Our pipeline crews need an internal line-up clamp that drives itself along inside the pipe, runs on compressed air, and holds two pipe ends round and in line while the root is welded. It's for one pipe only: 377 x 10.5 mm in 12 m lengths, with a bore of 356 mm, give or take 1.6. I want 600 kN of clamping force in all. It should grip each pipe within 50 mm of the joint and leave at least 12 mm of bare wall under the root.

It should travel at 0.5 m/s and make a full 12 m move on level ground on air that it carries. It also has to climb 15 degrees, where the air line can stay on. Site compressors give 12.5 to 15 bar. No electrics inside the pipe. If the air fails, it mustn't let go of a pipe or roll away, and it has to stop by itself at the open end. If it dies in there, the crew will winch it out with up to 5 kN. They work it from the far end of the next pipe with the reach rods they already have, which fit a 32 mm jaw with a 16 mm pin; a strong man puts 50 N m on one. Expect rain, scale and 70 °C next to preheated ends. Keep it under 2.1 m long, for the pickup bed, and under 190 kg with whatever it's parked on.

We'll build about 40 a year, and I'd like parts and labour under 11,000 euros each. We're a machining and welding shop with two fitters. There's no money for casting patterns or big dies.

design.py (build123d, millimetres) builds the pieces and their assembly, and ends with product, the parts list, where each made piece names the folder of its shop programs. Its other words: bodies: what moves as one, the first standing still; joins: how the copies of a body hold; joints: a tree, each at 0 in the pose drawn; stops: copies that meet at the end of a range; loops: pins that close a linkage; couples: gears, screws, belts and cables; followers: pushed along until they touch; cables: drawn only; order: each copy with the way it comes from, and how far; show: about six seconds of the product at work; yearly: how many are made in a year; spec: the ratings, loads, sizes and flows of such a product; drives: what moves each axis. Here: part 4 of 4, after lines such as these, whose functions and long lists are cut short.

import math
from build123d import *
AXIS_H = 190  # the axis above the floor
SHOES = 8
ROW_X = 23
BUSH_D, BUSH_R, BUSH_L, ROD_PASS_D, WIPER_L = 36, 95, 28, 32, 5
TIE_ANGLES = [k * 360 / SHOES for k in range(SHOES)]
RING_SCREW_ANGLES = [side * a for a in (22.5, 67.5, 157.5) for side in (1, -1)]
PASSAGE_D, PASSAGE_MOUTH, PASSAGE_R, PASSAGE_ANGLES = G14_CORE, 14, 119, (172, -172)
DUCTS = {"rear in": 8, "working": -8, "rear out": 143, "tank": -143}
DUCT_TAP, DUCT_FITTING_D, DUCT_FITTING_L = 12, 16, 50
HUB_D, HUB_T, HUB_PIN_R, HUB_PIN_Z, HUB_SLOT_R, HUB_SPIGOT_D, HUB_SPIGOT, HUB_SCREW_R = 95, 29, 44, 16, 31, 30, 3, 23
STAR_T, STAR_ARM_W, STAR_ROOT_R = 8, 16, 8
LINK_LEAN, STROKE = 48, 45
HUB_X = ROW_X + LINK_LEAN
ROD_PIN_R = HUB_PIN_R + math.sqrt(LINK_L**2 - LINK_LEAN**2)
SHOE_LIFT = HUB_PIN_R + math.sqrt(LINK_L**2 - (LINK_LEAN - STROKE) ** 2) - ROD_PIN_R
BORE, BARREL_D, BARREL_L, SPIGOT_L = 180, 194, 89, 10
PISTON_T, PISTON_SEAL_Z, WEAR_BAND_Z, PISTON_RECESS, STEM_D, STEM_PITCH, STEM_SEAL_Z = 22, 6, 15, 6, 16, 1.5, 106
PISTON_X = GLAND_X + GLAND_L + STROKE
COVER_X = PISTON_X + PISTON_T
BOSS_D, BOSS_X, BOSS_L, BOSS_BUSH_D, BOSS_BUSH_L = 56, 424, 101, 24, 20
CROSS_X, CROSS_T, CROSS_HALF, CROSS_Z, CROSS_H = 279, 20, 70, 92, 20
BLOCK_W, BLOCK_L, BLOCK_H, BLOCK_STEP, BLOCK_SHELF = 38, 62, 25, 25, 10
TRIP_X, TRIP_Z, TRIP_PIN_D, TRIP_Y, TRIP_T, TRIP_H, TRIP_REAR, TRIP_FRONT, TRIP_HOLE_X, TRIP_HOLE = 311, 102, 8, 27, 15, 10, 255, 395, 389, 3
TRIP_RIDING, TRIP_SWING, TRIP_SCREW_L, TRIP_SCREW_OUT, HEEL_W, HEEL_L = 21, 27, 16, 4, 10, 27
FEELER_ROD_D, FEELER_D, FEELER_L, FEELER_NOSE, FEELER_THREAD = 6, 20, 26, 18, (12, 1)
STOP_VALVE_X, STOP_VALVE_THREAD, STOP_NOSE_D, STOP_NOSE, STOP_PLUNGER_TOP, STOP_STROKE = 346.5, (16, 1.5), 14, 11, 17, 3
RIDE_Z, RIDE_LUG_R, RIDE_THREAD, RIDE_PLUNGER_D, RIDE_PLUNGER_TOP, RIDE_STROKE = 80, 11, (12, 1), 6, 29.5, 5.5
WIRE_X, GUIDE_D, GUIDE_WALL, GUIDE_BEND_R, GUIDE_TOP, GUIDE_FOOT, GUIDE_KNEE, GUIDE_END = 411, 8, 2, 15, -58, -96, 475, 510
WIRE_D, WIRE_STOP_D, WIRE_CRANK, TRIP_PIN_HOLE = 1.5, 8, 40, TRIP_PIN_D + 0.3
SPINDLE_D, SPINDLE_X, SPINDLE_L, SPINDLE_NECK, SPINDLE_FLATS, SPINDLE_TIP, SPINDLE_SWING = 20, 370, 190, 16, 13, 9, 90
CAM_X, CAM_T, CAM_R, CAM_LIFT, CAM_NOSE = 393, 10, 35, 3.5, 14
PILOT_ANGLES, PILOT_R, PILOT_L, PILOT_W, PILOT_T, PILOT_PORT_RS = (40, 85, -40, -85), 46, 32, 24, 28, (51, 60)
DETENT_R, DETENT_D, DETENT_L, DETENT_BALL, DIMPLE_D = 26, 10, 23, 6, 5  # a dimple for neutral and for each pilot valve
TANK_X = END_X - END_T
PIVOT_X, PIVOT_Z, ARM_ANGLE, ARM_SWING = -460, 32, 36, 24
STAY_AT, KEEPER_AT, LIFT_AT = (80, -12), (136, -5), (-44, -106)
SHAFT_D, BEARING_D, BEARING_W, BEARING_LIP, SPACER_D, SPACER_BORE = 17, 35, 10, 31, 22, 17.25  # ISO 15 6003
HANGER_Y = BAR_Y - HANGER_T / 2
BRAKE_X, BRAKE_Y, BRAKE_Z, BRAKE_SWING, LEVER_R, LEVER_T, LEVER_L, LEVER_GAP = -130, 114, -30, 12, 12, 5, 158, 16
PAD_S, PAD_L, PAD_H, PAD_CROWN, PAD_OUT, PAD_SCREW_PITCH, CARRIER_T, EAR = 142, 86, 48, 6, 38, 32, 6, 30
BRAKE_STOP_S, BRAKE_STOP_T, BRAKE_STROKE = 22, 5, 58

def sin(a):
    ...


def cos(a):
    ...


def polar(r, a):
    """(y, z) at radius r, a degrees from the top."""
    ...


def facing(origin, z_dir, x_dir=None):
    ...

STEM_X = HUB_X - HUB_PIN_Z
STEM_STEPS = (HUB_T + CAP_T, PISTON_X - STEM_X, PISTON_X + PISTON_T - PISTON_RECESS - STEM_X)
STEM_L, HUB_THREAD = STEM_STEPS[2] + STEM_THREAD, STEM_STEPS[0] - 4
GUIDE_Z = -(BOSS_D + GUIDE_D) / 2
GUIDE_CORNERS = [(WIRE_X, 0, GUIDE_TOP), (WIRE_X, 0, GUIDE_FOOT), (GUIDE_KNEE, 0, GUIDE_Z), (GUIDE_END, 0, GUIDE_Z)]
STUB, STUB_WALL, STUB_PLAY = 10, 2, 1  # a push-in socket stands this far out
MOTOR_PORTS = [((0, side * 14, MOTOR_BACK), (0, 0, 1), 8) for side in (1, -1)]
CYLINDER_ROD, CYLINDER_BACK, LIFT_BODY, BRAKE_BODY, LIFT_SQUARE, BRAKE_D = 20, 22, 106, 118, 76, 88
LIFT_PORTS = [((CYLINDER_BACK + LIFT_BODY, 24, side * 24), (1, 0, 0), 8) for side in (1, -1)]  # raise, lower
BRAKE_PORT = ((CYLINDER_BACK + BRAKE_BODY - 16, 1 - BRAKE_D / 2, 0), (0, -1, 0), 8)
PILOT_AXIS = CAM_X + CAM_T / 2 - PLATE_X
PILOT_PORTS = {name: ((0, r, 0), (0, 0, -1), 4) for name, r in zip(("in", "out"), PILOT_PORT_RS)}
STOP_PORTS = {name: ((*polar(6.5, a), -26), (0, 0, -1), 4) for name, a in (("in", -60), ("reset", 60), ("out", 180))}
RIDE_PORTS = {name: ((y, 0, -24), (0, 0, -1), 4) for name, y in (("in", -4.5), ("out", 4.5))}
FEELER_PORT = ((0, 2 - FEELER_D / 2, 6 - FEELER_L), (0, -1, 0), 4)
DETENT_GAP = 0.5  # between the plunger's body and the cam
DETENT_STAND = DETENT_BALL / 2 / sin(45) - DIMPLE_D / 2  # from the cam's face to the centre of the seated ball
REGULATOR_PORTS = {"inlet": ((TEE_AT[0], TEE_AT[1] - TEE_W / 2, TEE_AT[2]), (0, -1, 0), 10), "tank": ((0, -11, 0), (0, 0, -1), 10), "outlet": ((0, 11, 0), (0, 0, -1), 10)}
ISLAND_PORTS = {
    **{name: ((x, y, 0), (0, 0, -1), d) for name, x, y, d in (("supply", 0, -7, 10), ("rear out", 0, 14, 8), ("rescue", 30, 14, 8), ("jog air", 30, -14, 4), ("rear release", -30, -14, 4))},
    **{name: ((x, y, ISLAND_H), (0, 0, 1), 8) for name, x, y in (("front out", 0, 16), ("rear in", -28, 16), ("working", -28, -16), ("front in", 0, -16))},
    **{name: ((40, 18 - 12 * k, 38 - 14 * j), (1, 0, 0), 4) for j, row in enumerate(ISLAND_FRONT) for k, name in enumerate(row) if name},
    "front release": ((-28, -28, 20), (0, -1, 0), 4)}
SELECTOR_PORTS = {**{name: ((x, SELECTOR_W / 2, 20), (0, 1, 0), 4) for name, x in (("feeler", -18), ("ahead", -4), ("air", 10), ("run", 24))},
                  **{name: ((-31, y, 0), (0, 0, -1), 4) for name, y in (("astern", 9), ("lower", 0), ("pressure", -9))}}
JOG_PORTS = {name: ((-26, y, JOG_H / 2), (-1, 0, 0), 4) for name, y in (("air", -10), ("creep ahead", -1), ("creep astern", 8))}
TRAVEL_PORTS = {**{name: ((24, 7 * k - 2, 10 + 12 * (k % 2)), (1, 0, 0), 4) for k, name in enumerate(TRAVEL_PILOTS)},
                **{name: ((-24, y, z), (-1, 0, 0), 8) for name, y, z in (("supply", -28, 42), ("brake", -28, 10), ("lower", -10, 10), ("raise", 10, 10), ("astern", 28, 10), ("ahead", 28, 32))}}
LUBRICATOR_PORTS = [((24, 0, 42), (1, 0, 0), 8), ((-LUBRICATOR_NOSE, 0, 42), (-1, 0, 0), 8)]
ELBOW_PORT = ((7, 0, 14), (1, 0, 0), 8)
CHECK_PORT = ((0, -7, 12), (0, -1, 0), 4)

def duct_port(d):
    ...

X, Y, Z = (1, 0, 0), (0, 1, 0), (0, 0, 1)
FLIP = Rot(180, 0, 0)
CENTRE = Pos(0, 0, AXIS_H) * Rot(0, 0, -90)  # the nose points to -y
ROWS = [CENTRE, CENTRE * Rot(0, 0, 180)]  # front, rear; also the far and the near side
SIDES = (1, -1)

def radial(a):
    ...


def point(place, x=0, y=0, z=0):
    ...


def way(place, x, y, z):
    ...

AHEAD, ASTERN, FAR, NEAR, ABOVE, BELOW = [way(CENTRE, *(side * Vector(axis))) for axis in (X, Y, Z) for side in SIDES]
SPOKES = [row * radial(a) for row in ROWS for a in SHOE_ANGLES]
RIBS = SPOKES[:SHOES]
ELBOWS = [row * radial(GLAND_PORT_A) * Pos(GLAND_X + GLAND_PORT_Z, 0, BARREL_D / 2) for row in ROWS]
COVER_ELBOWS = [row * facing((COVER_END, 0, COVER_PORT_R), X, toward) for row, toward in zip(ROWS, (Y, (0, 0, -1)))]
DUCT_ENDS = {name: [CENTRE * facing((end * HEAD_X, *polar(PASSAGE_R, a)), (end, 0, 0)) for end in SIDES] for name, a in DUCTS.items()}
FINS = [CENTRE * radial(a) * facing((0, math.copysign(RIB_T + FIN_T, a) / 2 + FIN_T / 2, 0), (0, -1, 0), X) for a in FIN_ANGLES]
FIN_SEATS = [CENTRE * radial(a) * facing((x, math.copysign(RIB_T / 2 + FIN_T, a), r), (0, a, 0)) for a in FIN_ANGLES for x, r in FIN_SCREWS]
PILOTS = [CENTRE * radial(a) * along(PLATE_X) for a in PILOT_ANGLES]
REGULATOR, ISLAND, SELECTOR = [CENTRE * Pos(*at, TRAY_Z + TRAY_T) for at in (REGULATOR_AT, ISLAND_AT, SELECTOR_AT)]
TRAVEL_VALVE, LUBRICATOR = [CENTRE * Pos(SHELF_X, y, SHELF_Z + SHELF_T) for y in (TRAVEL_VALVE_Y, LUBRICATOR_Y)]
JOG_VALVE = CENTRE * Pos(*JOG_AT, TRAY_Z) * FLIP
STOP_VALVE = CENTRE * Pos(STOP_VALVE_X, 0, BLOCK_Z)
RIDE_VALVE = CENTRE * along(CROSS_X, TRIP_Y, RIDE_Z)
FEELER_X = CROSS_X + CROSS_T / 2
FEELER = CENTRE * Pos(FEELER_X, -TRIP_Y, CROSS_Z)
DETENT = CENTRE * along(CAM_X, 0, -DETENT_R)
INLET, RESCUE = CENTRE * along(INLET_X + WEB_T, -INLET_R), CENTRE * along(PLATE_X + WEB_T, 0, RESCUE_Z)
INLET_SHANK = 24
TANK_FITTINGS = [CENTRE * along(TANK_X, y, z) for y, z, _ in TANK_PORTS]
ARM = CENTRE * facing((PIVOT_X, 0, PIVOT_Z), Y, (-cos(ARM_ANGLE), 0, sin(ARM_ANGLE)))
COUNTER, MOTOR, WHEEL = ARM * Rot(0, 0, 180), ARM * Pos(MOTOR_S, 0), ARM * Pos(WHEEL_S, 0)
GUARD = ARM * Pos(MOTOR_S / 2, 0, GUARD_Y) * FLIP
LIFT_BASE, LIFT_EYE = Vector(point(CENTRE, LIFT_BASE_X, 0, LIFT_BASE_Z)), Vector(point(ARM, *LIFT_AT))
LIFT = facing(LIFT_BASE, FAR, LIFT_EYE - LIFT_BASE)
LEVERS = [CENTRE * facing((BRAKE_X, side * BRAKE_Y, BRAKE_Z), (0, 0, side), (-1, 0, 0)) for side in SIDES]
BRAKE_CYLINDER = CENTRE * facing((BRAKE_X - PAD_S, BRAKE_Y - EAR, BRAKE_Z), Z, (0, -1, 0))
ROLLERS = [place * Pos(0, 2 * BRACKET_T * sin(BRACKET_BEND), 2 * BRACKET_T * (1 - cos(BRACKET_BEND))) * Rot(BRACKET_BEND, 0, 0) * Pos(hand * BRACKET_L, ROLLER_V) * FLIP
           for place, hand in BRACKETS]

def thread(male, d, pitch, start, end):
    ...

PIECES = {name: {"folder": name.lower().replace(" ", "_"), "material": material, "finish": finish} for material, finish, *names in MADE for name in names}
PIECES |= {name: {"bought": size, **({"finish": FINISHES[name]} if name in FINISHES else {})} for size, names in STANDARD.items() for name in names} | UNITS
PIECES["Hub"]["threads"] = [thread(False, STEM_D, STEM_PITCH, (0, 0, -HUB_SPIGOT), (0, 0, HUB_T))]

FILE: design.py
PIECES["Piston rod"]["threads"] = [thread(True, STEM_D, STEM_PITCH, (0, 0, start), (0, 0, end)) for start, end in ((0, HUB_THREAD), (STEM_STEPS[2], STEM_L))]
PIECES["Wear band"]["flexible"] = True


def of(k, *names):
    return [f"{name}-{k}" for name in names]


def run(name, first, last):
    return [f"{name}-{k}" for k in range(first, last + 1)]


ROW_NAMES, SIDE_NAMES = ("front row", "rear row"), ("far", "near")
TUBES = [*run("Upper tube", 1, 2), *run("Lower tube", 1, 2)]
BRACKET_NAMES = ["Right bracket-1", "Left bracket-1", "Left bracket-2", "Right bracket-2"]
BODIES = {
    "frame": ["Head-1"],
    **{name: [*of(k, "Hub", "Hub cap", "Guide star", "Piston rod", "Stem seal", "Piston", "Piston seal", "Wear band", "Piston washer", "Piston nut"),
              *run("Hub screw", 4 * k - 3, 4 * k), *run("Hub pin", (k - 1) * SHOES + 1, k * SHOES)] for k, name in enumerate(ROW_NAMES, 1)},
    **{f"shoe {k}": of(k, "Push rod", "Rod pin", "Shim", "Shoe", "Shoe screw") for k in range(1, 2 * SHOES + 1)},
    **{f"link {k}": [f"Link-{k}", *run("Link bush", 2 * k - 1, 2 * k)] for k in range(1, 2 * SHOES + 1)},
    "spindle": of(1, "Spindle", "Blade", "Wire stop", "Cam spacer", "Cam", "Cam nut", "Clevis", "Clevis bolt", "Clevis pin", "Clevis clip"), "detent": ["Detent ball-1"],
    **{f"pilot {k}": of(k, "Pilot plunger") for k in range(1, 5)},
    "trip lever": [*run("Trip bar", 1, 2), *run("Trip tail", 1, 2), *of(1, "Trip tie", "Trip screw", "Trip nut")], "feeler": ["Feeler rod-1"], "stop plunger": ["Stop plunger-1"],
    "ride plunger": ["Ride plunger-1"],
    "arm": [*of(1, "Far arm plate", "Near arm plate", "Arm cover", "Belly plate", "Air motor", "Motor chain", "Wheel chain", "Guard back", "Guard band", "Guard face", "Wheel spacer"),
            *[n for k in (1, 2) for n in of(k, "Arm bearing outer", "Axle keeper", "Axle screw", "Keeper screw", "Guard screw", "Wheel bearing inner", "Wheel washer")],
            *[n for k in range(1, 5) for n in of(k, "Arm screw", "Arm cover screw", "Motor screw", "Guard back screw", "Belly spacer", "Belly screw")], *run("Cross shaft", 1, 3), *run("Inner spacer", 1, 2)],
    "countershaft": [*of(1, "Countershaft", "Centre sprocket", "Long spacer"), "Sprocket-2", *run("Short spacer", 1, 3), *[n for k in (2, 3) for n in of(k, "Key", "End washer", "End screw")],
                     *[n for k in (1, 2) for n in of(k, "Hanger bearing inner", "Arm bearing inner", "End spacer")]],
    "motor shaft": of(1, "Motor shaft", "Sprocket", "Key", "End washer", "End screw"),
    "wheel": ["Wheel sprocket-1", *[n for k in (1, 2) for n in of(k, "Wheel hub", "Tread", "Wheel bearing outer")], *run("Wheel screw", 1, 4)],
    "lift barrel": ["Lift cylinder-1"], "lift rod": ["Lift rod-1"], "brake barrel": ["Brake cylinder-1"], "brake rod": ["Brake rod-1"],
    **{f"{name} brake": [*of(k, "Pad carrier", "Brake pad"), *[n for j in (2 * k - 1, 2 * k) for n in of(j, "Brake lever", "Pad bolt", "Pad nut")],
                         *[n for j in (k, k + 2) for n in of(j, "Pivot pin", "Pin clip")]] for k, name in enumerate(SIDE_NAMES, 1)},
    **{f"roller {k}": of(k, "Roller", "Roller bearing outer") for k in range(1, 5)}}

# Welds are MAG fillets, but for the stainless guard (TIG) and the tank's two girth seams, which are full-penetration butt welds with
# a TIG root. The head's is welded first and inspected from inside; the dome's root fuses into the backing ring.
# The tank is proved with water at 25 bar before it is painted.
WELDS = [*[(rib, other) for rib in run("Rib", 1, SHOES) for other in ("Ring-1", "Nose boss-1")], *[(f"Rib-{k}", other) for k in (1, SHOES) for other in ("Lifting web-1", "Cross bar-1")],
         ("Rib-6", "Inlet web-1"), ("Rib-7", "Inlet web-1"), ("Rib-4", "Plate web-1"), ("Rib-5", "Plate web-1"), ("Wire guide-1", "Nose boss-1"), ("Lever block-1", "Cross bar-1"), *[pair for k in (1, 2) for pair in (of(k, "Trip bar", "Trip tail"), (f"Trip bar-{k}", "Trip tie-1"))],
         *[(name, "Ring-2") for name in (*TUBES, *run("Brake block", 1, 2), "Top bar-1")], *[(name, "Bridge-1") for name in (*TUBES[:2], "Top bar-1")],
         *[(name, "End plate-1") for k in (1, 2) for name in of(k, "Upper rail", "Lower rail", "Lift lug")], of(1, "Tank shell", "Tank head"), of(1, "Tank shell", "Tank dome"),
         of(1, "Backing ring", "Tank shell"), of(1, "Backing ring", "Tank dome"), *[of(k, "Rail collar", "Upper rail") for k in (1, 2)],
         *[(name, other) for name in run("Tank gusset", 1, 4) for other in of(1, "Tank shell", "Tank head")], of(1, "Guard band", "Guard face"), *[of(k, "Stand web", "Stand foot") for k in (1, 2)]]
PRESSED = [*[pair for k in range(1, 2 * SHOES + 1) for pair in ((f"Guide bush-{k}", "Head-1"), (f"Wiper-{k}", "Head-1"), of(k, "Rod pin", "Push rod"),
                                                            (f"Link bush-{2 * k - 1}", f"Link-{k}"), (f"Link bush-{2 * k}", f"Link-{k}"))],
           *[pair for k, side in ((1, "Far"), (2, "Near")) for pair in (of(k, "Rod bush", "Gland"), of(k, "Lever stop", "Brake block"), (f"Boss bush-{k}", "Nose boss-1"), (f"Hanger bearing outer-{k}", f"{side} hanger-1"),
                                                                       of(k, "Wheel bearing outer", "Wheel hub"))], ("Arm bearing outer-2", "Near arm plate-1"),
           *[of(k, "Roller bearing outer", "Roller") for k in range(1, 5)], of(1, "Stop pin", "Nose boss"), of(1, "Trip pin", "Lever block")]
JOINS = [*[[*pair, "weld"] for pair in WELDS], *[[*pair, "press"] for pair in PRESSED],
         *[join for k in (1, 2) for join in ([*of(k, "Tread", "Wheel hub"), "overmould"], [*of(k, "Brake pad", "Pad carrier"), "glue"])],
         # The clamp lies loose on its two stands, as one rigid piece.
         ["Head-1", "Stand web-1", "rests"], ["Lower rail-1", "Stand web-2", "rests"], ["Lower rail-2", "Stand web-2", "rests"]]


def joint(name, kind, on, at, axis, **more):
    return {"name": name, "type": kind, "on": on, "moves": name, "at": at, "axis": list(axis), **more}


def feeler_lift(angle):
    """How far the feeler's rod is out when the trip lever stands at this angle."""
    under = CROSS_Z + CROSS_H - TRIP_Z - FEELER_ROD_D / 2
    return round((under + (TRIP_X - FEELER_X) * sin(angle)) / cos(angle) - under, 1)


FEELER_STROKE = math.floor(feeler_lift(TRIP_SWING))
LIFT_STROKE = (Vector(point(ARM * Rot(0, 0, -ARM_SWING), *LIFT_AT)) - LIFT_BASE).length - (LIFT_EYE - LIFT_BASE).length
JOINTS = [
    *[joint(name, "slide", "frame", point(row, PISTON_X), way(row, -1, 0, 0), range=[0, STROKE]) for name, row in zip(ROW_NAMES, ROWS)],
    *[joint(f"link {k + 1}", "hinge", ROW_NAMES[k // SHOES], point(s, HUB_X, 0, HUB_PIN_R), way(s, *Y)) for k, s in enumerate(SPOKES)],
    *[joint(f"shoe {k + 1}", "slide", "frame", point(s, ROW_X, 0, BUSH_R), way(s, *Z), range=[0, SHOE_LIFT]) for k, s in enumerate(SPOKES)],
    joint("spindle", "hinge", "frame", point(CENTRE, BOSS_X + BOSS_L / 2), ASTERN, range=[-SPINDLE_SWING, SPINDLE_SWING], holds_by=of(1, "Detent ball", "Cam")),
    joint("detent", "slide", "frame", point(DETENT, 0, 0, -DETENT_STAND), AHEAD, range=[DETENT_STAND - DETENT_BALL / 2 - DETENT_GAP / 2, 0]),
    *[joint(f"pilot {k}", "slide", "frame", point(place, 0, PILOT_R, PILOT_AXIS), way(place, *Y), range=[0, CAM_LIFT]) for k, place in enumerate(PILOTS, 1)],
    joint("feeler", "slide", "frame", point(FEELER, 0, 0, FEELER_NOSE / 2), ABOVE, range=[0, FEELER_STROKE]),
    joint("trip lever", "hinge", "frame", point(CENTRE, TRIP_X, 0, TRIP_Z), FAR, range=[0, TRIP_SWING]),
    joint("stop plunger", "slide", "frame", point(STOP_VALVE, 0, 0, BLOCK_SHELF), ABOVE, range=[-STOP_STROKE, 0]),
    joint("ride plunger", "slide", "frame", point(RIDE_VALVE, 0, 0, CROSS_T), AHEAD, range=[-RIDE_STROKE, 0]),
    joint("arm", "hinge", "frame", point(ARM), FAR, range=[-ARM_SWING, 0]),
    joint("wheel", "hinge", "arm", point(WHEEL), NEAR),
    joint("countershaft", "hinge", "arm", point(ARM), NEAR),
    joint("motor shaft", "hinge", "arm", point(MOTOR, 0, 0, -HANGER_Y), NEAR),
    joint("lift barrel", "hinge", "frame", point(LIFT), FAR),
    joint("lift rod", "slide", "lift barrel", point(LIFT, LIFT_BODY), way(LIFT, *X), range=[0, LIFT_STROKE]),
    # The brake cylinder floats between the two levers, so that the pipe wall shares its stroke out between the pads. Released, it
    # bottoms in itself, and the stop pins only centre the levers.
    joint("far brake", "hinge", "frame", point(LEVERS[0]), BELOW, range=[0, BRAKE_SWING], holds_by="load", after={"brake rod": BRAKE_STROKE}),
    joint("near brake", "hinge", "frame", point(LEVERS[1]), ABOVE),
    joint("brake barrel", "hinge", "far brake", point(BRAKE_CYLINDER), ABOVE),
    joint("brake rod", "slide", "brake barrel", point(BRAKE_CYLINDER, BRAKE_BODY), way(BRAKE_CYLINDER, *X), range=[0, BRAKE_STROKE]),
    *[joint(f"roller {k}", "hinge", "frame", point(place, 0, 0, BEARING_W), way(place, *Z)) for k, place in enumerate(ROLLERS, 1)]]
LOOPS = [*[{"between": [f"link {k}", f"shoe {k}"], "at": point(s, ROW_X, 0, ROD_PIN_R), "axis": way(s, *Y)} for k, s in enumerate(SPOKES, 1)],
         {"between": ["lift rod", "arm"], "at": list(LIFT_EYE), "axis": FAR}, {"between": ["brake rod", "near brake"], "at": point(LEVERS[1], PAD_S, EAR), "axis": ABOVE}]


def put(names, source=None, travel=40):
    names = [names] if isinstance(names, str) else list(names)
    return {"put": names, **({"from": list(source), "travel": travel} if source else {})}


def led(names, place, *path):
    return {**put(names), "path": [way(place, *move) for move in path]}


def group(name, *steps):
    return {"group": name, "steps": list(steps)}


def bearing(place, k):
    return of(k, f"{place} bearing outer", f"{place} bearing inner")


def toggle(k):
    return [*of(k, "Link", "Push rod", "Rod pin", "Hub pin"), *run("Link bush", 2 * k - 1, 2 * k)]


def row_steps(r):
    """Each rod is pinned to its link on the bench and goes into its bush from the inside; the hub passes them while they are drawn out."""
    out, back, first = way(ROWS[r - 1], *X), way(ROWS[r - 1], -1, 0, 0), (r - 1) * SHOES
    spokes = list(enumerate(SPOKES, 1))[first:first + SHOES]
    star_aside = {f"Guide star-{r}": way(ROWS[r - 1], STAR_T / 2 - STEM_X, 0, 0)}
    toggles_aside = {name: way(s, 0, 0, 12) for k, s in spokes for name in toggle(k)}
    return [
        *[put(f"Guide bush-{k}", way(s, *Z), 90) for k, s in spokes], put(f"Guide star-{r}", out, 40),
        *[step for k, s in spokes for step in (
            group(f"toggle {k}", put(f"Link-{k}"), put(run("Link bush", 2 * k - 1, 2 * k), way(s, *Y), 20), put(f"Push rod-{k}", way(s, *Z), 30), put(of(k, "Rod pin", "Hub pin"), way(s, *Y), 35)),
            {**led(f"@toggle {k}", s, (0, 0, -46), (100, 0, 0)), "aside": star_aside})],
        {**put(f"Hub-{r}", out, 50), "aside": toggles_aside}, put(f"Hub cap-{r}", out), put(run("Hub screw", 4 * r - 3, 4 * r), out, 45),
        *[put(f"Wiper-{k}", way(s, *Z)) for k, s in spokes], put(f"Piston rod-{r}", out), put(f"Stem seal-{r}", out),
        group(f"gland {r}", put(f"Gland-{r}"), put(f"Rod bush-{r}", back, 50), put(f"Rod seal-{r}", out), put(f"Gland seal-{r}", out)), put(f"@gland {r}", out, 130),
        group(f"piston {r}", put(f"Piston-{r}"), put(f"Piston seal-{r}", back), {"put": [f"Wear band-{r}"], "in_place": "opened"}), put(f"@piston {r}", out, 50),
        put(f"Piston washer-{r}", out), put(f"Piston nut-{r}", out),
        put(f"Barrel-{r}", out, 100), group(f"cover {r}", put(f"Cover-{r}"), put(f"Cover seal-{r}", back), put(f"Cover elbow-{r}", out)), put(f"@cover {r}", out),
        *[put(f"Tie sleeve-{first + k}", way(ROWS[r - 1] * radial(a), *Z)) for k, a in enumerate(TIE_ANGLES, 1)], put(run("Tie bolt", first + 1, first + SHOES), out, 170)]


OUTWARD = (FAR, NEAR)
ARM_UP, ARM_DOWN = way(ARM, *Y), way(ARM, 0, -1, 0)
TRAY_STEPS = [
    put("Valve tray-1", AHEAD), put(run("Tray screw", 1, 2), AHEAD, 16), put("Jog valve-1", BELOW), put(run("Valve screw", 7, 8), ABOVE),
    *[put(name, ABOVE) for name in of(1, "Drive selector", "Regulator", "Tank gauge", "Valve island", "Dump valve")], put(run("Valve screw", 1, 6), BELOW)]
PILOT_STEPS = [
    put("Pilot plate-1"), put(of(1, "Detent", "Detent ball"), AHEAD), put("Detent nut-1", AHEAD),
    *[put(of(k, "Pilot valve", "Pilot plunger"), AHEAD) for k in range(1, 5)], put(run("Pilot screw", 1, 8), AHEAD)]
NOSE_STEPS = [
    put("Ring-1"), put("Rib-1", AHEAD), put("Nose boss-1", AHEAD, 120), *[put(f"Rib-{k}", way(s, *Z)) for k, s in enumerate(RIBS, 1) if k > 1],
    put("Lifting web-1", ABOVE, 100), put("Inlet web-1", NEAR, 80), led("Wire guide-1", CENTRE, (0, 0, -10), (-460, 0, 0)), put("Plate web-1", BELOW, 100),
    group("cross bar", put("Cross bar-1"), put("Lever block-1", AHEAD)), led("@cross bar", CENTRE, (0, 0, -92), (-320, 0, 0)),
    put("Boss bush-1", ASTERN), put("Boss bush-2", AHEAD), put("Stop pin-1", ASTERN),
    group("spindle", put("Spindle-1"), *[put(name, ASTERN, 60) for name in of(1, "Blade", "Cam spacer", "Cam", "Cam nut")], put("Wire stop-1", AHEAD)), put("@spindle", ASTERN, 520), put("Wave washer-1", AHEAD),
    put("Clevis-1", AHEAD), put("Clevis bolt-1", ABOVE, 60), put("Clevis pin-1", NEAR, 70), put("Clevis clip-1", AHEAD, 25),
    put("Rescue coupler-1", AHEAD), put("Rescue nut-1", ASTERN, 330),
    group("pilots", *PILOT_STEPS), put("@pilots", ASTERN, 360), put(run("Plate washer", 1, 2), ASTERN, 330), put(run("Plate screw", 1, 2), ASTERN, 330),
    led(of(1, "Stop valve", "Stop plunger"), CENTRE, (0, 0, -50), (-320, 0, 0)), led(of(1, "Feeler cylinder", "Feeler rod"), CENTRE, (0, 0, -40), (-250, 0, 0)),
    put(of(1, "Ride valve", "Ride plunger"), ASTERN, 260),
    group("trip lever", put("Trip bar-1"), put("Trip tie-1", ABOVE), put("Trip bar-2", BELOW), put(run("Trip tail", 1, 2), ASTERN), put("Trip screw-1", ABOVE), put("Trip nut-1", ABOVE)),
    put("@trip lever", ABOVE, 70), put("Trip pin-1", NEAR, 130),
    put("Inlet coupler-1", AHEAD), led("Inlet nut-1", CENTRE, (-20, 0, 0), (0, -60, 0)),
    *[step for k in range(1, len(FINS) + 1) for step in (put(f"Guide fin-{k}", way(FIN_SEATS[2 * k - 1], *Z), 20), put(run("Fin screw", 2 * k - 1, 2 * k), way(FIN_SEATS[2 * k - 1], *Z), 20))]]
FRONT_FRAME_STEPS = [
    put("Ring-2"), put(run("Brake block", 1, 2), ASTERN), put(TUBES, ASTERN), put("Bridge-1", ABOVE), put("Top bar-1", ABOVE),
    *[step for k, name in enumerate(SIDE_NAMES, 1) for step in (
        group(f"{name} brake", put(f"Pad carrier-{k}"), put(f"Brake pad-{k}", OUTWARD[k - 1]), put(f"Brake lever-{2 * k - 1}", (ABOVE, BELOW)[k - 1]), put(f"Brake lever-{2 * k}", (BELOW, ABOVE)[k - 1]),
              put(run("Pad bolt", 2 * k - 1, 2 * k), ABOVE), put(run("Pad nut", 2 * k - 1, 2 * k), BELOW)), put(f"@{name} brake", OUTWARD[k - 1], 80))],
    put(run("Lever stop", 1, 2), ABOVE), put(of(1, "Brake cylinder", "Brake rod"), ASTERN, 100), put(run("Pivot pin", 1, 4), ABOVE), *[put(f"Pin clip-{k}", ASTERN, 20) for k in range(1, 5)]]
WHEEL_STEPS = [
    put("Wheel sprocket-1"), *[step for k in (1, 2) for step in (group(f"wheel half {k}", put(f"Wheel hub-{k}"), put(f"Tread-{k}", OUTWARD[k - 1], 50)), put(f"@wheel half {k}", OUTWARD[k - 1]))],
    put(run("Wheel screw", 1, 2), FAR, 70), put(run("Wheel screw", 3, 4), NEAR, 70),
    put(bearing("Wheel", 1), FAR), put("Wheel spacer-1", NEAR, 100), put(bearing("Wheel", 2), NEAR), put("Cross shaft-1", FAR, 110), put("Wheel washer-1", FAR), put("Wheel washer-2", NEAR)]
DRIVE_STEPS = [
    put("Near arm plate-1"), put(bearing("Arm", 2), NEAR), put(of(1, "Air motor", "Motor shaft"), NEAR, 120), put(run("Motor screw", 1, 4), NEAR, 70),
    put(run("Cross shaft", 2, 3), FAR), put(["Arm screw-2", "Arm screw-4"], NEAR), put("Inner spacer-2", FAR, 110), put(of(1, "Lift cylinder", "Lift rod"), FAR, 110), put("Inner spacer-1", FAR, 60),
    group("wheel", *WHEEL_STEPS), put("@wheel", FAR), put("Axle keeper-2", NEAR), put(["Axle screw-2", "Keeper screw-2"], NEAR),
    group("countershaft", put("Countershaft-1"), put("Key-3", way(COUNTER, *X)), put("Centre sprocket-1", FAR, 130), put("Long spacer-1", NEAR, 140), put("Short spacer-3", FAR, 110)), put("@countershaft", FAR, 200),
    {"put": ["Wheel chain-1"], "in_place": "wound"},
    group("far plate", put("Far arm plate-1"), put(bearing("Arm", 1), FAR)), put("@far plate", FAR, 80), put(["Arm screw-1", "Arm screw-3"], FAR), put("Axle keeper-1", FAR), put(["Axle screw-1", "Keeper screw-1"], FAR),
    *[step for k, side in ((1, "Far"), (2, "Near")) for step in (
        put(f"Short spacer-{k}", OUTWARD[k - 1], 80), group(f"hanger {k}", put(f"{side} hanger-1"), put(bearing("Hanger", k), OUTWARD[2 - k])), put(f"@hanger {k}", OUTWARD[k - 1], 50),
        put(f"End spacer-{k}", OUTWARD[k - 1]))],
    put("End washer-3", FAR), put("End screw-3", FAR),
    put("Guard back-1", NEAR), put(run("Guard back screw", 1, 4), NEAR),
    led("Key-1", MOTOR, (4, 0, 0), (0, 0, -30)), led("Key-2", COUNTER, (4, 0, 0), (0, 0, -30)), *[put(run(name, 1, 2), NEAR) for name in ("Sprocket", "End washer", "End screw")],
    {"put": ["Motor chain-1"], "in_place": "wound"},
    group("guard", put("Guard band-1"), put("Guard face-1", NEAR)), put("@guard", NEAR), *[put(f"Guard screw-{k}", way(GUARD, 0, side, 0), 20) for k, side in enumerate(SIDES, 1)],
    put(run("Belly spacer", 1, 4), ARM_DOWN, 20), led("Belly plate-1", ARM, (0, -21, 0), (260, 0, 0)), put(run("Belly screw", 1, 4), ARM_DOWN, 25),
    put("Arm cover-1", ARM_UP, 100), put(run("Arm cover screw", 1, 4), ARM_UP)]
ROLLER_STEPS = [[
    group(f"roller {k}", put(f"Roller-{k}"), put(bearing("Roller", k), way(place, *Z)), put(f"Roller stud-{k}", way(place, *Z)), put(f"Thin spacer-{k}", way(place, 0, 0, -1)),
          put(name, way(place, 0, 0, -1)), put(f"Roller screw-{k}", way(place, 0, 0, -1))),
    put(f"@roller {k}", BELOW, 60), *[put(run(part, 2 * k - 1, 2 * k), OUTWARD[k % 2], 22) for part in ("Bracket washer", "Bracket screw")]]
    for k, (name, place) in enumerate(zip(BRACKET_NAMES, ROLLERS), 1)]
REAR_FRAME_STEPS = [
    put("End plate-1"), put([name for k in (1, 2) for name in of(k, "Upper rail", "Lower rail", "Lift lug")], AHEAD), put(run("Rail collar", 1, 2), AHEAD, 180),
    group("tank", put("Tank shell-1"), put("Tank head-1", AHEAD), put("Backing ring-1", ASTERN), put("Tank dome-1", ASTERN), put(run("Tank gusset", 1, 4), ASTERN, 480)), put("@tank", ASTERN), put(run("Tank screw", 1, 4), AHEAD),
    put(of(1, "Tank outlet", "Relief valve", "Drain cock", "Sight plug"), AHEAD), *ROLLER_STEPS[2], *ROLLER_STEPS[3],
    group("drive", *DRIVE_STEPS), led("@drive", CENTRE, (0, 0, -7), (480, 0, 0)), put(run("Hanger screw", 1, 4), ABOVE),
    put("Pivot pin-5", NEAR), put("Pin clip-5", BELOW, 20)]
DUCT_FITTINGS = [*run("Duct fitting", 1, 6), *run("Tank duct fitting", 1, 2)]
CLAMP_STEPS = [
    put("Head-1"), *row_steps(1), *row_steps(2),
    *[led(name, CENTRE * radial(a), (end * 12, 0, 0), (0, 0, 40)) for name, (a, end) in zip(DUCT_FITTINGS, [(a, end) for a in DUCTS.values() for end in SIDES])], *TRAY_STEPS,
    group("nose", *NOSE_STEPS), put("@nose", AHEAD, 380),
    *[led(f"Ring screw-{k}", CENTRE * radial(a), (22, 0, 0), (0, math.copysign(24, a), 0), (0, 0, 60)) for k, a in enumerate(RING_SCREW_ANGLES, 1)],
    group("front frame", *FRONT_FRAME_STEPS), put("@front frame", ASTERN, 180),
    *[led(f"Ring screw-{k}", ROWS[1] * radial(a), (22, 0, 0), (0, 0, 60)) for k, a in enumerate(RING_SCREW_ANGLES, 7)],
    *[led(f"Gland elbow-{k}", place, (0, 0, 10), (20, 0, 0), (0, -10, 50)) for k, place in enumerate(ELBOWS, 1)],
    group("rear frame", *REAR_FRAME_STEPS), put("@rear frame", ASTERN, 130), *ROLLER_STEPS[0], *ROLLER_STEPS[1],
    led("Valve shelf-1", CENTRE, (-86, 0, 0), (0, 0, 120)), *[led(run("Shelf screw", k, k + 1), CENTRE, (0, -side * 36, 0), (0, 0, 10), (-86, 0, 0), (0, 0, 90)) for k, side in ((1, 1), (3, -1))],
    *[led(name, CENTRE, (-90, 0, 0), (0, 0, 120)) for name in of(1, "Travel valve", "Lubricator")], put(run("Shelf valve screw", 1, 4), ABOVE, 100),
    *[put(f"{name}-{k}", way(s, *Z)) for k, s in enumerate(SPOKES, 1) for name in ("Shim", "Shoe", "Shoe screw")]]
ORDER = [put(run("Stand foot", 1, 2)), put(run("Stand web", 1, 2), ABOVE), group("clamp", *CLAMP_STEPS), put("@clamp", ABOVE, 200)]


def out(place, port, lead):
    """A socket's mouth, and the first corner of its hose."""
    mouth = place * facing(*port[:2]) * Pos(0, 0, STUB)
    return [mouth.position, (mouth * Pos(0, 0, lead)).position]


def into(place, port, lead):
    return out(place, port, lead)[::-1]


def via(*corners):
    return [(CENTRE * Pos(*corner)).position for corner in corners]


FAR_PASSAGE, NEAR_PASSAGE = PASSAGE_ANGLES
PASSAGE_PLACES = [(y * 2.3, z * 2.3) for z in (-1, 1) for y in (-1, 1)]  # four pilot tubes lie side by side in a passage

def passage(a, place, front, rear):
    return via(*[(x, *[p + q for p, q in zip(polar(PASSAGE_R, a), PASSAGE_PLACES[place])]) for x in (front, rear)])


def hose(d, *runs, to="frame", finish="black rubber", bend=0):
    """Straights between the corners, joined by bends of a little over three diameters. The last bend goes with the body at the far end."""
    corners = [corner for run_of_corners in runs for corner in run_of_corners]
    legs = [(b - a).normalized() for a, b in zip(corners, corners[1:])]
    through = [["frame", corners[0], legs[0]]]
    for k, (corner, before, after) in enumerate(zip(corners[1:], legs, legs[1:]), 2):
        reach = (bend or 3.1 * d) * math.tan(math.radians(before.get_angle(after)) / 2)
        body = to if k == len(legs) else "frame"
        through += [[body, corner - before * reach, before], [body, corner + after * reach, after]]
    return {"d": d, "finish": finish, "through": [[body, list(at), list(heading)] for body, at, heading in [*through, [to, corners[-1], legs[-1]]]]}


def fitting_mouth(z):
    return (0, 0, z - STUB), Z


# All air, no electrics. Every port is a push-in socket for smooth, calibrated tube: black flame-retardant PA12 to DIN 73378, 10 x 1.5 and
# 8 x 1 (19 bar or more), and black PTFE 4 x 1 for the pilots. The main lines cross the weld plane in the head's steel ducts.
# Supply rail, 1.25 to 1.5 MPa, tube 10: inlet coupler (check valve) - tee with the tank's gauge - duct - hose-burst valve - tank (14 l).
# The air line lies along the reach rod through the next pipe, and feeds the clamp until both rows are in again; so the tank starts full.
# Emptied adiabatically to 0.3 MPa it gives 141 l of free air from 1.5 MPa, and 111 l from 1.25. A move takes 102: brake and pilots 4, and
# 98 for 12 m on the level, with the motor at 0.2 MPa (4.1 l/s at 0.5 m/s). No valve bleeds. On a slope the motor's pressure is turned up
# (10 l/s at 0.63 MPa and the rated pull) and the air line stays live.
# Working rail, 0.9 to 1.0 MPa, tube 10 to the island and 8 after it: regulator - valve island (dump valve) - duct - lubricator - travel valve.
# Front row: island "front out" to the cover elbow, "front in" to the gland elbow. Rear row: "rear out" and "rear in", through ducts.
# The cover elbows' check valves keep a row clamped if a tube or the supply fails; "release", teed off "in", opens them. On the bench their
# bleed buttons empty the cylinders.
# Motor: travel valve "ahead" and "astern"; throttles in its exhaust hold 0.5 m/s, downhill too. Lift cylinder: "raise", or "lower" while
# that pilot is on. Brake cylinder: "brake" releases it, its spring applies it. Check valves keep lift and brake charged as the tank falls;
# under 0.3 MPa the travel pilot drops out and the brake sets.
# Pilots, tube 4. Every command is a pressure: with a cut or burnt tube the rows stay as they are, and the clamp stops or doesn't start.
# Each cam valve has its own air. Three set the row valves, which keep their setting: "rear only" (rear row out, front row in, so that
# the new pipe can be shifted while the laid one is held), "both out" and "both in". The fourth, "travel", gives "run" once both rows have
# been on "in" for 4 s. "Run" passes the stop valve to the drive selector in the nose, whose knobs set direction, wheel and motor pressure.
# Ahead, it raises the feeler, and reaches the travel valve only through the ride valve: a feeler that hasn't risen gives no start.
# The travel valve opens after 1 s of steady pilot, and shuts the motor's ports and sets the brake as soon as that ends, which it does
# - when the feeler leaves the pipe and knocks the stop valve over. That stays shut, and vents pilot and feeler, so the tails lie down
#   in the cage. Only "reset", teed off "both in", opens it again: the spindle must be turned back by hand. The clamp runs on about 125 mm,
#   and stands some 20 short of the weld plane, with its front rollers 180 inside the pipe;
# - when the reach rod or the stop wire turns the spindle back: the detent keeps it there.
# The jog valve has air only with both rows in. While it is held it lifts the brake and creeps ahead or astern at 20 mm/s, until the pipe's
# end lies on the head's middle band.
# Rescue: a second line, tube 8, lies along the reach rod, coupled and without pressure. At 0.8 MPa it passes tank, regulator and pilots by:
# it shuts the island's inlet valve, which vents the working rail and so both cover sides, however the row valves stand, and shuttle valves
# put it on both rows' "in" and "release". The clamp is then towed out by its clevis, against its brake (5 kN).
CABLES = [
    # Supply and rescue
    hose(10, out(INLET * FLIP, fitting_mouth(INLET_SHANK), 83), into(REGULATOR, REGULATOR_PORTS["inlet"], 36)),
    hose(10, out(REGULATOR, REGULATOR_PORTS["tank"], 30), into(DUCT_ENDS["tank"][0], duct_port(10), 4)),
    hose(10, out(DUCT_ENDS["tank"][1], duct_port(10), 438), into(TANK_FITTINGS[0], fitting_mouth(29), 30)),
    hose(10, out(REGULATOR, REGULATOR_PORTS["outlet"], 49), into(ISLAND, ISLAND_PORTS["supply"], 22)),
    hose(8, out(RESCUE * FLIP, fitting_mouth(INLET_SHANK), 14), into(ISLAND, ISLAND_PORTS["rescue"], 17)),
    # Rows
    hose(8, out(ISLAND, ISLAND_PORTS["front out"], 30), into(COVER_ELBOWS[0], ELBOW_PORT, 19)),
    hose(8, out(ISLAND, ISLAND_PORTS["front in"], 16), into(ELBOWS[0], ELBOW_PORT, 90)),
    hose(8, out(ISLAND, ISLAND_PORTS["rear out"], 23), into(DUCT_ENDS["rear out"][0], duct_port(8), 13)),
    hose(8, out(DUCT_ENDS["rear out"][1], duct_port(8), 87), into(COVER_ELBOWS[1], ELBOW_PORT, 9)),
    hose(8, out(ISLAND, ISLAND_PORTS["rear in"], 25), via((195, 15, 108)), into(DUCT_ENDS["rear in"][0], duct_port(8), 4)),
    hose(8, out(DUCT_ENDS["rear in"][1], duct_port(8), 34), into(ELBOWS[1], ELBOW_PORT, 38)),
    hose(4, out(ISLAND, ISLAND_PORTS["front release"], 20), into(COVER_ELBOWS[0], CHECK_PORT, 7)),
    hose(4, out(ISLAND, ISLAND_PORTS["rear release"], 37), passage(FAR_PASSAGE, 3, 77, -79), via((-202, 57, -85), (-207, 50, -26)), into(COVER_ELBOWS[1], CHECK_PORT, 10)),
    # Motor, lift and brake
    hose(8, out(ISLAND, ISLAND_PORTS["working"], 8), into(DUCT_ENDS["working"][0], duct_port(8), 89)),
    hose(8, out(DUCT_ENDS["working"][1], duct_port(8), 9), into(LUBRICATOR, LUBRICATOR_PORTS[0], 9)),
    hose(8, out(LUBRICATOR, LUBRICATOR_PORTS[1], 28), into(TRAVEL_VALVE, TRAVEL_PORTS["supply"], 112)),
    hose(8, out(TRAVEL_VALVE, TRAVEL_PORTS["ahead"], 46), via((-345, 84, 36)), into(MOTOR, MOTOR_PORTS[1], 34), to="arm"),
    hose(8, out(TRAVEL_VALVE, TRAVEL_PORTS["astern"], 30), via((-330, 78, -16)), into(MOTOR, MOTOR_PORTS[0], 30), to="arm"),
    hose(8, out(TRAVEL_VALVE, TRAVEL_PORTS["raise"], 46), via((-330, 24, -84)), into(LIFT, LIFT_PORTS[0], 95), to="lift barrel"),
    hose(8, out(TRAVEL_VALVE, TRAVEL_PORTS["lower"], 44), via((-328, -8, -84)), into(LIFT, LIFT_PORTS[1], 95), to="lift barrel"),
    hose(8, out(TRAVEL_VALVE, TRAVEL_PORTS["brake"], 58), into(BRAKE_CYLINDER, BRAKE_PORT, 29), to="brake barrel"),
    # Cam valves
    hose(4, out(ISLAND, ISLAND_PORTS["rear only air"], 8), into(PILOTS[0], PILOT_PORTS["in"], 8)),
    hose(4, out(PILOTS[0], PILOT_PORTS["out"], 9), into(ISLAND, ISLAND_PORTS["rear only"], 9)),
    hose(4, out(ISLAND, ISLAND_PORTS["both out air"], 7), into(PILOTS[1], PILOT_PORTS["in"], 4)),
    hose(4, out(PILOTS[1], PILOT_PORTS["out"], 28), into(ISLAND, ISLAND_PORTS["both out"], 8)),
    hose(4, out(ISLAND, ISLAND_PORTS["both in air"], 10), into(PILOTS[2], PILOT_PORTS["in"], 10)),
    hose(4, out(PILOTS[2], PILOT_PORTS["out"], 14), into(ISLAND, ISLAND_PORTS["both in"], 11)),
    hose(4, out(ISLAND, ISLAND_PORTS["travel air"], 25), into(PILOTS[3], PILOT_PORTS["in"], 12)),
    hose(4, out(PILOTS[3], PILOT_PORTS["out"], 22), into(ISLAND, ISLAND_PORTS["travel"], 12)),
    # Pipe-end stop
    hose(4, out(ISLAND, ISLAND_PORTS["run"], 12), into(STOP_VALVE, STOP_PORTS["in"], 34)),
    hose(4, out(ISLAND, ISLAND_PORTS["reset"], 11), into(STOP_VALVE, STOP_PORTS["reset"], 23)),
    hose(4, out(STOP_VALVE, STOP_PORTS["out"], 3), into(SELECTOR, SELECTOR_PORTS["run"], 14)),
    hose(4, out(SELECTOR, SELECTOR_PORTS["feeler"], 21), via((345, -37, 51)), into(FEELER, FEELER_PORT, 22)),
    hose(4, out(SELECTOR, SELECTOR_PORTS["ahead"], 15), via((242, 20, 42)), into(RIDE_VALVE, RIDE_PORTS["in"], 21)),
    hose(4, out(RIDE_VALVE, RIDE_PORTS["out"], 7), via((225, 33, 66), (194, 97, -88)), passage(FAR_PASSAGE, 1, 81, -79), via((-203, 47, -90)), into(TRAVEL_VALVE, TRAVEL_PORTS["pilot ahead"], 14)),
    # Drive selector and jog valve
    hose(4, out(ISLAND, ISLAND_PORTS["selector air"], 10), into(SELECTOR, SELECTOR_PORTS["air"], 31)),
    hose(4, out(SELECTOR, SELECTOR_PORTS["astern"], 24), passage(NEAR_PASSAGE, 3, 88, -76), via((-200, -15, -103), (-204, -12, -93), (-205, -7, -72), (-202, 8, -23)), into(TRAVEL_VALVE, TRAVEL_PORTS["pilot astern"], 14)),
    hose(4, out(SELECTOR, SELECTOR_PORTS["lower"], 11), via((199, -33, -94)), passage(NEAR_PASSAGE, 2, 77, -77), via((-205, -28, -96), (-219, 11, -12), (-216, 30, 29)), into(TRAVEL_VALVE, TRAVEL_PORTS["pilot lower"], 21)),
    hose(4, out(SELECTOR, SELECTOR_PORTS["pressure"], 11), passage(NEAR_PASSAGE, 0, 138, -98), via((-202, -28, -115)), into(TRAVEL_VALVE, TRAVEL_PORTS["pressure"], 14)),
    hose(4, out(ISLAND, ISLAND_PORTS["jog air"], 24), into(JOG_VALVE, JOG_PORTS["air"], 21)),
    hose(4, out(JOG_VALVE, JOG_PORTS["creep ahead"], 10), passage(FAR_PASSAGE, 0, 202, -77), via((-213, 17, -96), (-203, -11, 38)), into(TRAVEL_VALVE, TRAVEL_PORTS["creep ahead"], 14)),
    hose(4, out(JOG_VALVE, JOG_PORTS["creep astern"], 8), via((232, -7, -134)), passage(NEAR_PASSAGE, 1, 77, -111), via((-203, -34, -98), (-202, -2, -14), (-202, 10, 34), (-202, 12, 51)), into(TRAVEL_VALVE, TRAVEL_PORTS["creep astern"], 11)),
    hose(WIRE_D, via((800, 0, 1 - AXIS_H), (760, 0, 1 - AXIS_H), (600, 0, -76), (GUIDE_END + 5, 0, GUIDE_Z), *GUIDE_CORNERS[2::-1]), finish="steel", bend=GUIDE_BEND_R)]
CABLES[-1]["through"].append(["spindle", point(CENTRE, WIRE_X, 0, -WIRE_CRANK), ABOVE])  # the stop wire, from its guide to the blade's crank

WORKING_MPA, TOP_MPA = 0.95, 1.0
ROW_FORCE = math.pi / 4 * BORE**2

product = {
    "name": "Self-propelled pneumatic internal line-up clamp for 377 mm pipe",
    "yearly": 40,
    "pieces": PIECES,
    "bodies": BODIES,
    "joins": JOINS,
    "joints": JOINTS,
    "loops": LOOPS,
    "stops": [*[{"joint": name, "at": at, "between": of(k, "Piston", other)} for k, name in enumerate(ROW_NAMES, 1) for at, other in ((0, "Cover"), (STROKE, "Gland"))],
              *[{"joint": "spindle", "at": side * SPINDLE_SWING, "between": of(1, "Blade", "Stop pin")} for side in SIDES],
              {"joint": "far brake", "at": 0, "between": of(1, "Brake lever", "Lever stop")},
              {"joint": "trip lever", "at": 0, "between": of(1, "Trip bar", "Cross bar")}],
    "couples": [{"follows": "countershaft", "drive": "wheel", "between": ["Centre sprocket-1", "Wheel sprocket-1"], "belt": "Wheel chain-1"},
                {"follows": "motor shaft", "drive": "countershaft", "between": ["Sprocket-1", "Sprocket-2"], "belt": "Motor chain-1"}],
    "followers": [*[{"joint": f"pilot {k}", "between": [f"Pilot plunger-{k}", "Cam-1"], "toward": -1} for k in range(1, 5)],
                  {"joint": "detent", "between": of(1, "Detent ball", "Cam"), "toward": 1},
                  {"joint": "trip lever", "between": ["Trip bar-2", "Feeler rod-1"], "toward": -1},
                  {"joint": "ride plunger", "between": of(1, "Ride plunger", "Trip bar"), "toward": 1},
                  {"joint": "stop plunger", "between": of(1, "Stop plunger", "Trip screw"), "toward": 1}],
    "drives": [*[{"joint": name, "by": of(k, "Barrel", "Piston"), "rated": round(ROW_FORCE * WORKING_MPA, -2), "peak": round(ROW_FORCE * TOP_MPA, -2), "speed": 15} for k, name in enumerate(ROW_NAMES, 1)],
               {"joint": "arm", "by": of(1, "Lift cylinder", "Lift rod"), "rated": 300, "peak": 315, "speed": 20},
               {"joint": "feeler", "by": of(1, "Feeler cylinder", "Feeler rod"), "rated": 170, "peak": 180, "speed": 100},
               {"joint": "wheel", "by": of(1, "Air motor", "Motor shaft"), "rated": 45, "peak": 70, "speed": 480},
               {"joint": "brake rod", "by": of(1, "Brake cylinder", "Brake rod"), "rated": 1500, "peak": 1500, "speed": 400}],
    "cables": CABLES,
    "order": ORDER,
    "show": [{"move": {"spindle": PILOT_ANGLES[3]}, "seconds": 0.4}, {"move": {"feeler": feeler_lift(TRIP_RIDING)}, "seconds": 0.3}, {"move": {"wheel": 540}, "seconds": 1.2, "steady": True},
             {"move": {"feeler": FEELER_STROKE, "far brake": BRAKE_SWING, "brake rod": BRAKE_STROKE}, "seconds": 0.4},
             {"move": {"feeler": 0}, "seconds": 0.3}, {"move": {"spindle": PILOT_ANGLES[0]}, "seconds": 0.5}, {"move": {"rear row": STROKE}, "seconds": 0.7},
             {"move": {"spindle": PILOT_ANGLES[1]}, "seconds": 0.3}, {"move": {"front row": STROKE}, "seconds": 0.7},
             {"move": {"spindle": PILOT_ANGLES[0]}, "seconds": 0.3}, {"move": {"front row": 0}, "seconds": 0.5},
             {"move": {"spindle": PILOT_ANGLES[2]}, "seconds": 0.3}, {"move": {"rear row": 0}, "seconds": 0.5},
             {"move": {"spindle": 0, "arm": -ARM_SWING}, "seconds": 0.6}, {"move": {"far brake": 0, "brake rod": 0, "arm": 0}, "seconds": 0.6}],
    "spec": {"grams": 157000,
             "size": [1800, None, None],
             "loads": [{"in": "Tank shell-1", "bar": 16.5}, *[{"in": name, "bar": 10 * TOP_MPA} for name in run("Barrel", 1, 2)],
                       {"on": "Shoe-1", "newtons": 600000 * TOP_MPA / 0.9 / (2 * SHOES), "way": way(SPOKES[0], 0, 0, -1)}, {"joint": "spindle", "newton_metres": 50},
                       {"on": "Clevis pin-1", "newtons": 5000, "way": AHEAD}],
             "flows": [{"of": "air", "bar": 15, "in": point(TANK_FITTINGS[0], 0, 0, 26), "out": point(CENTRE, TANK_X - 100), "bore": 6},
                       *[{"of": "air", "bar": 15 if name == "tank" else 10 * TOP_MPA, "in": point(front, 0, 0, DUCT_FITTING_L), "out": point(rear, 0, 0, DUCT_FITTING_L), "bore": 4}
                         for name, (front, rear) in DUCT_ENDS.items()],
                       *[{"of": "air", "bar": 10 * TOP_MPA, "in": point(place, 14, 0, 14), "out": point(row, x, 0, 40), "bore": 4}
                         for places, x in ((COVER_ELBOWS, COVER_X + 4), (ELBOWS, PISTON_X - 20)) for place, row in zip(places, ROWS)]]},
}
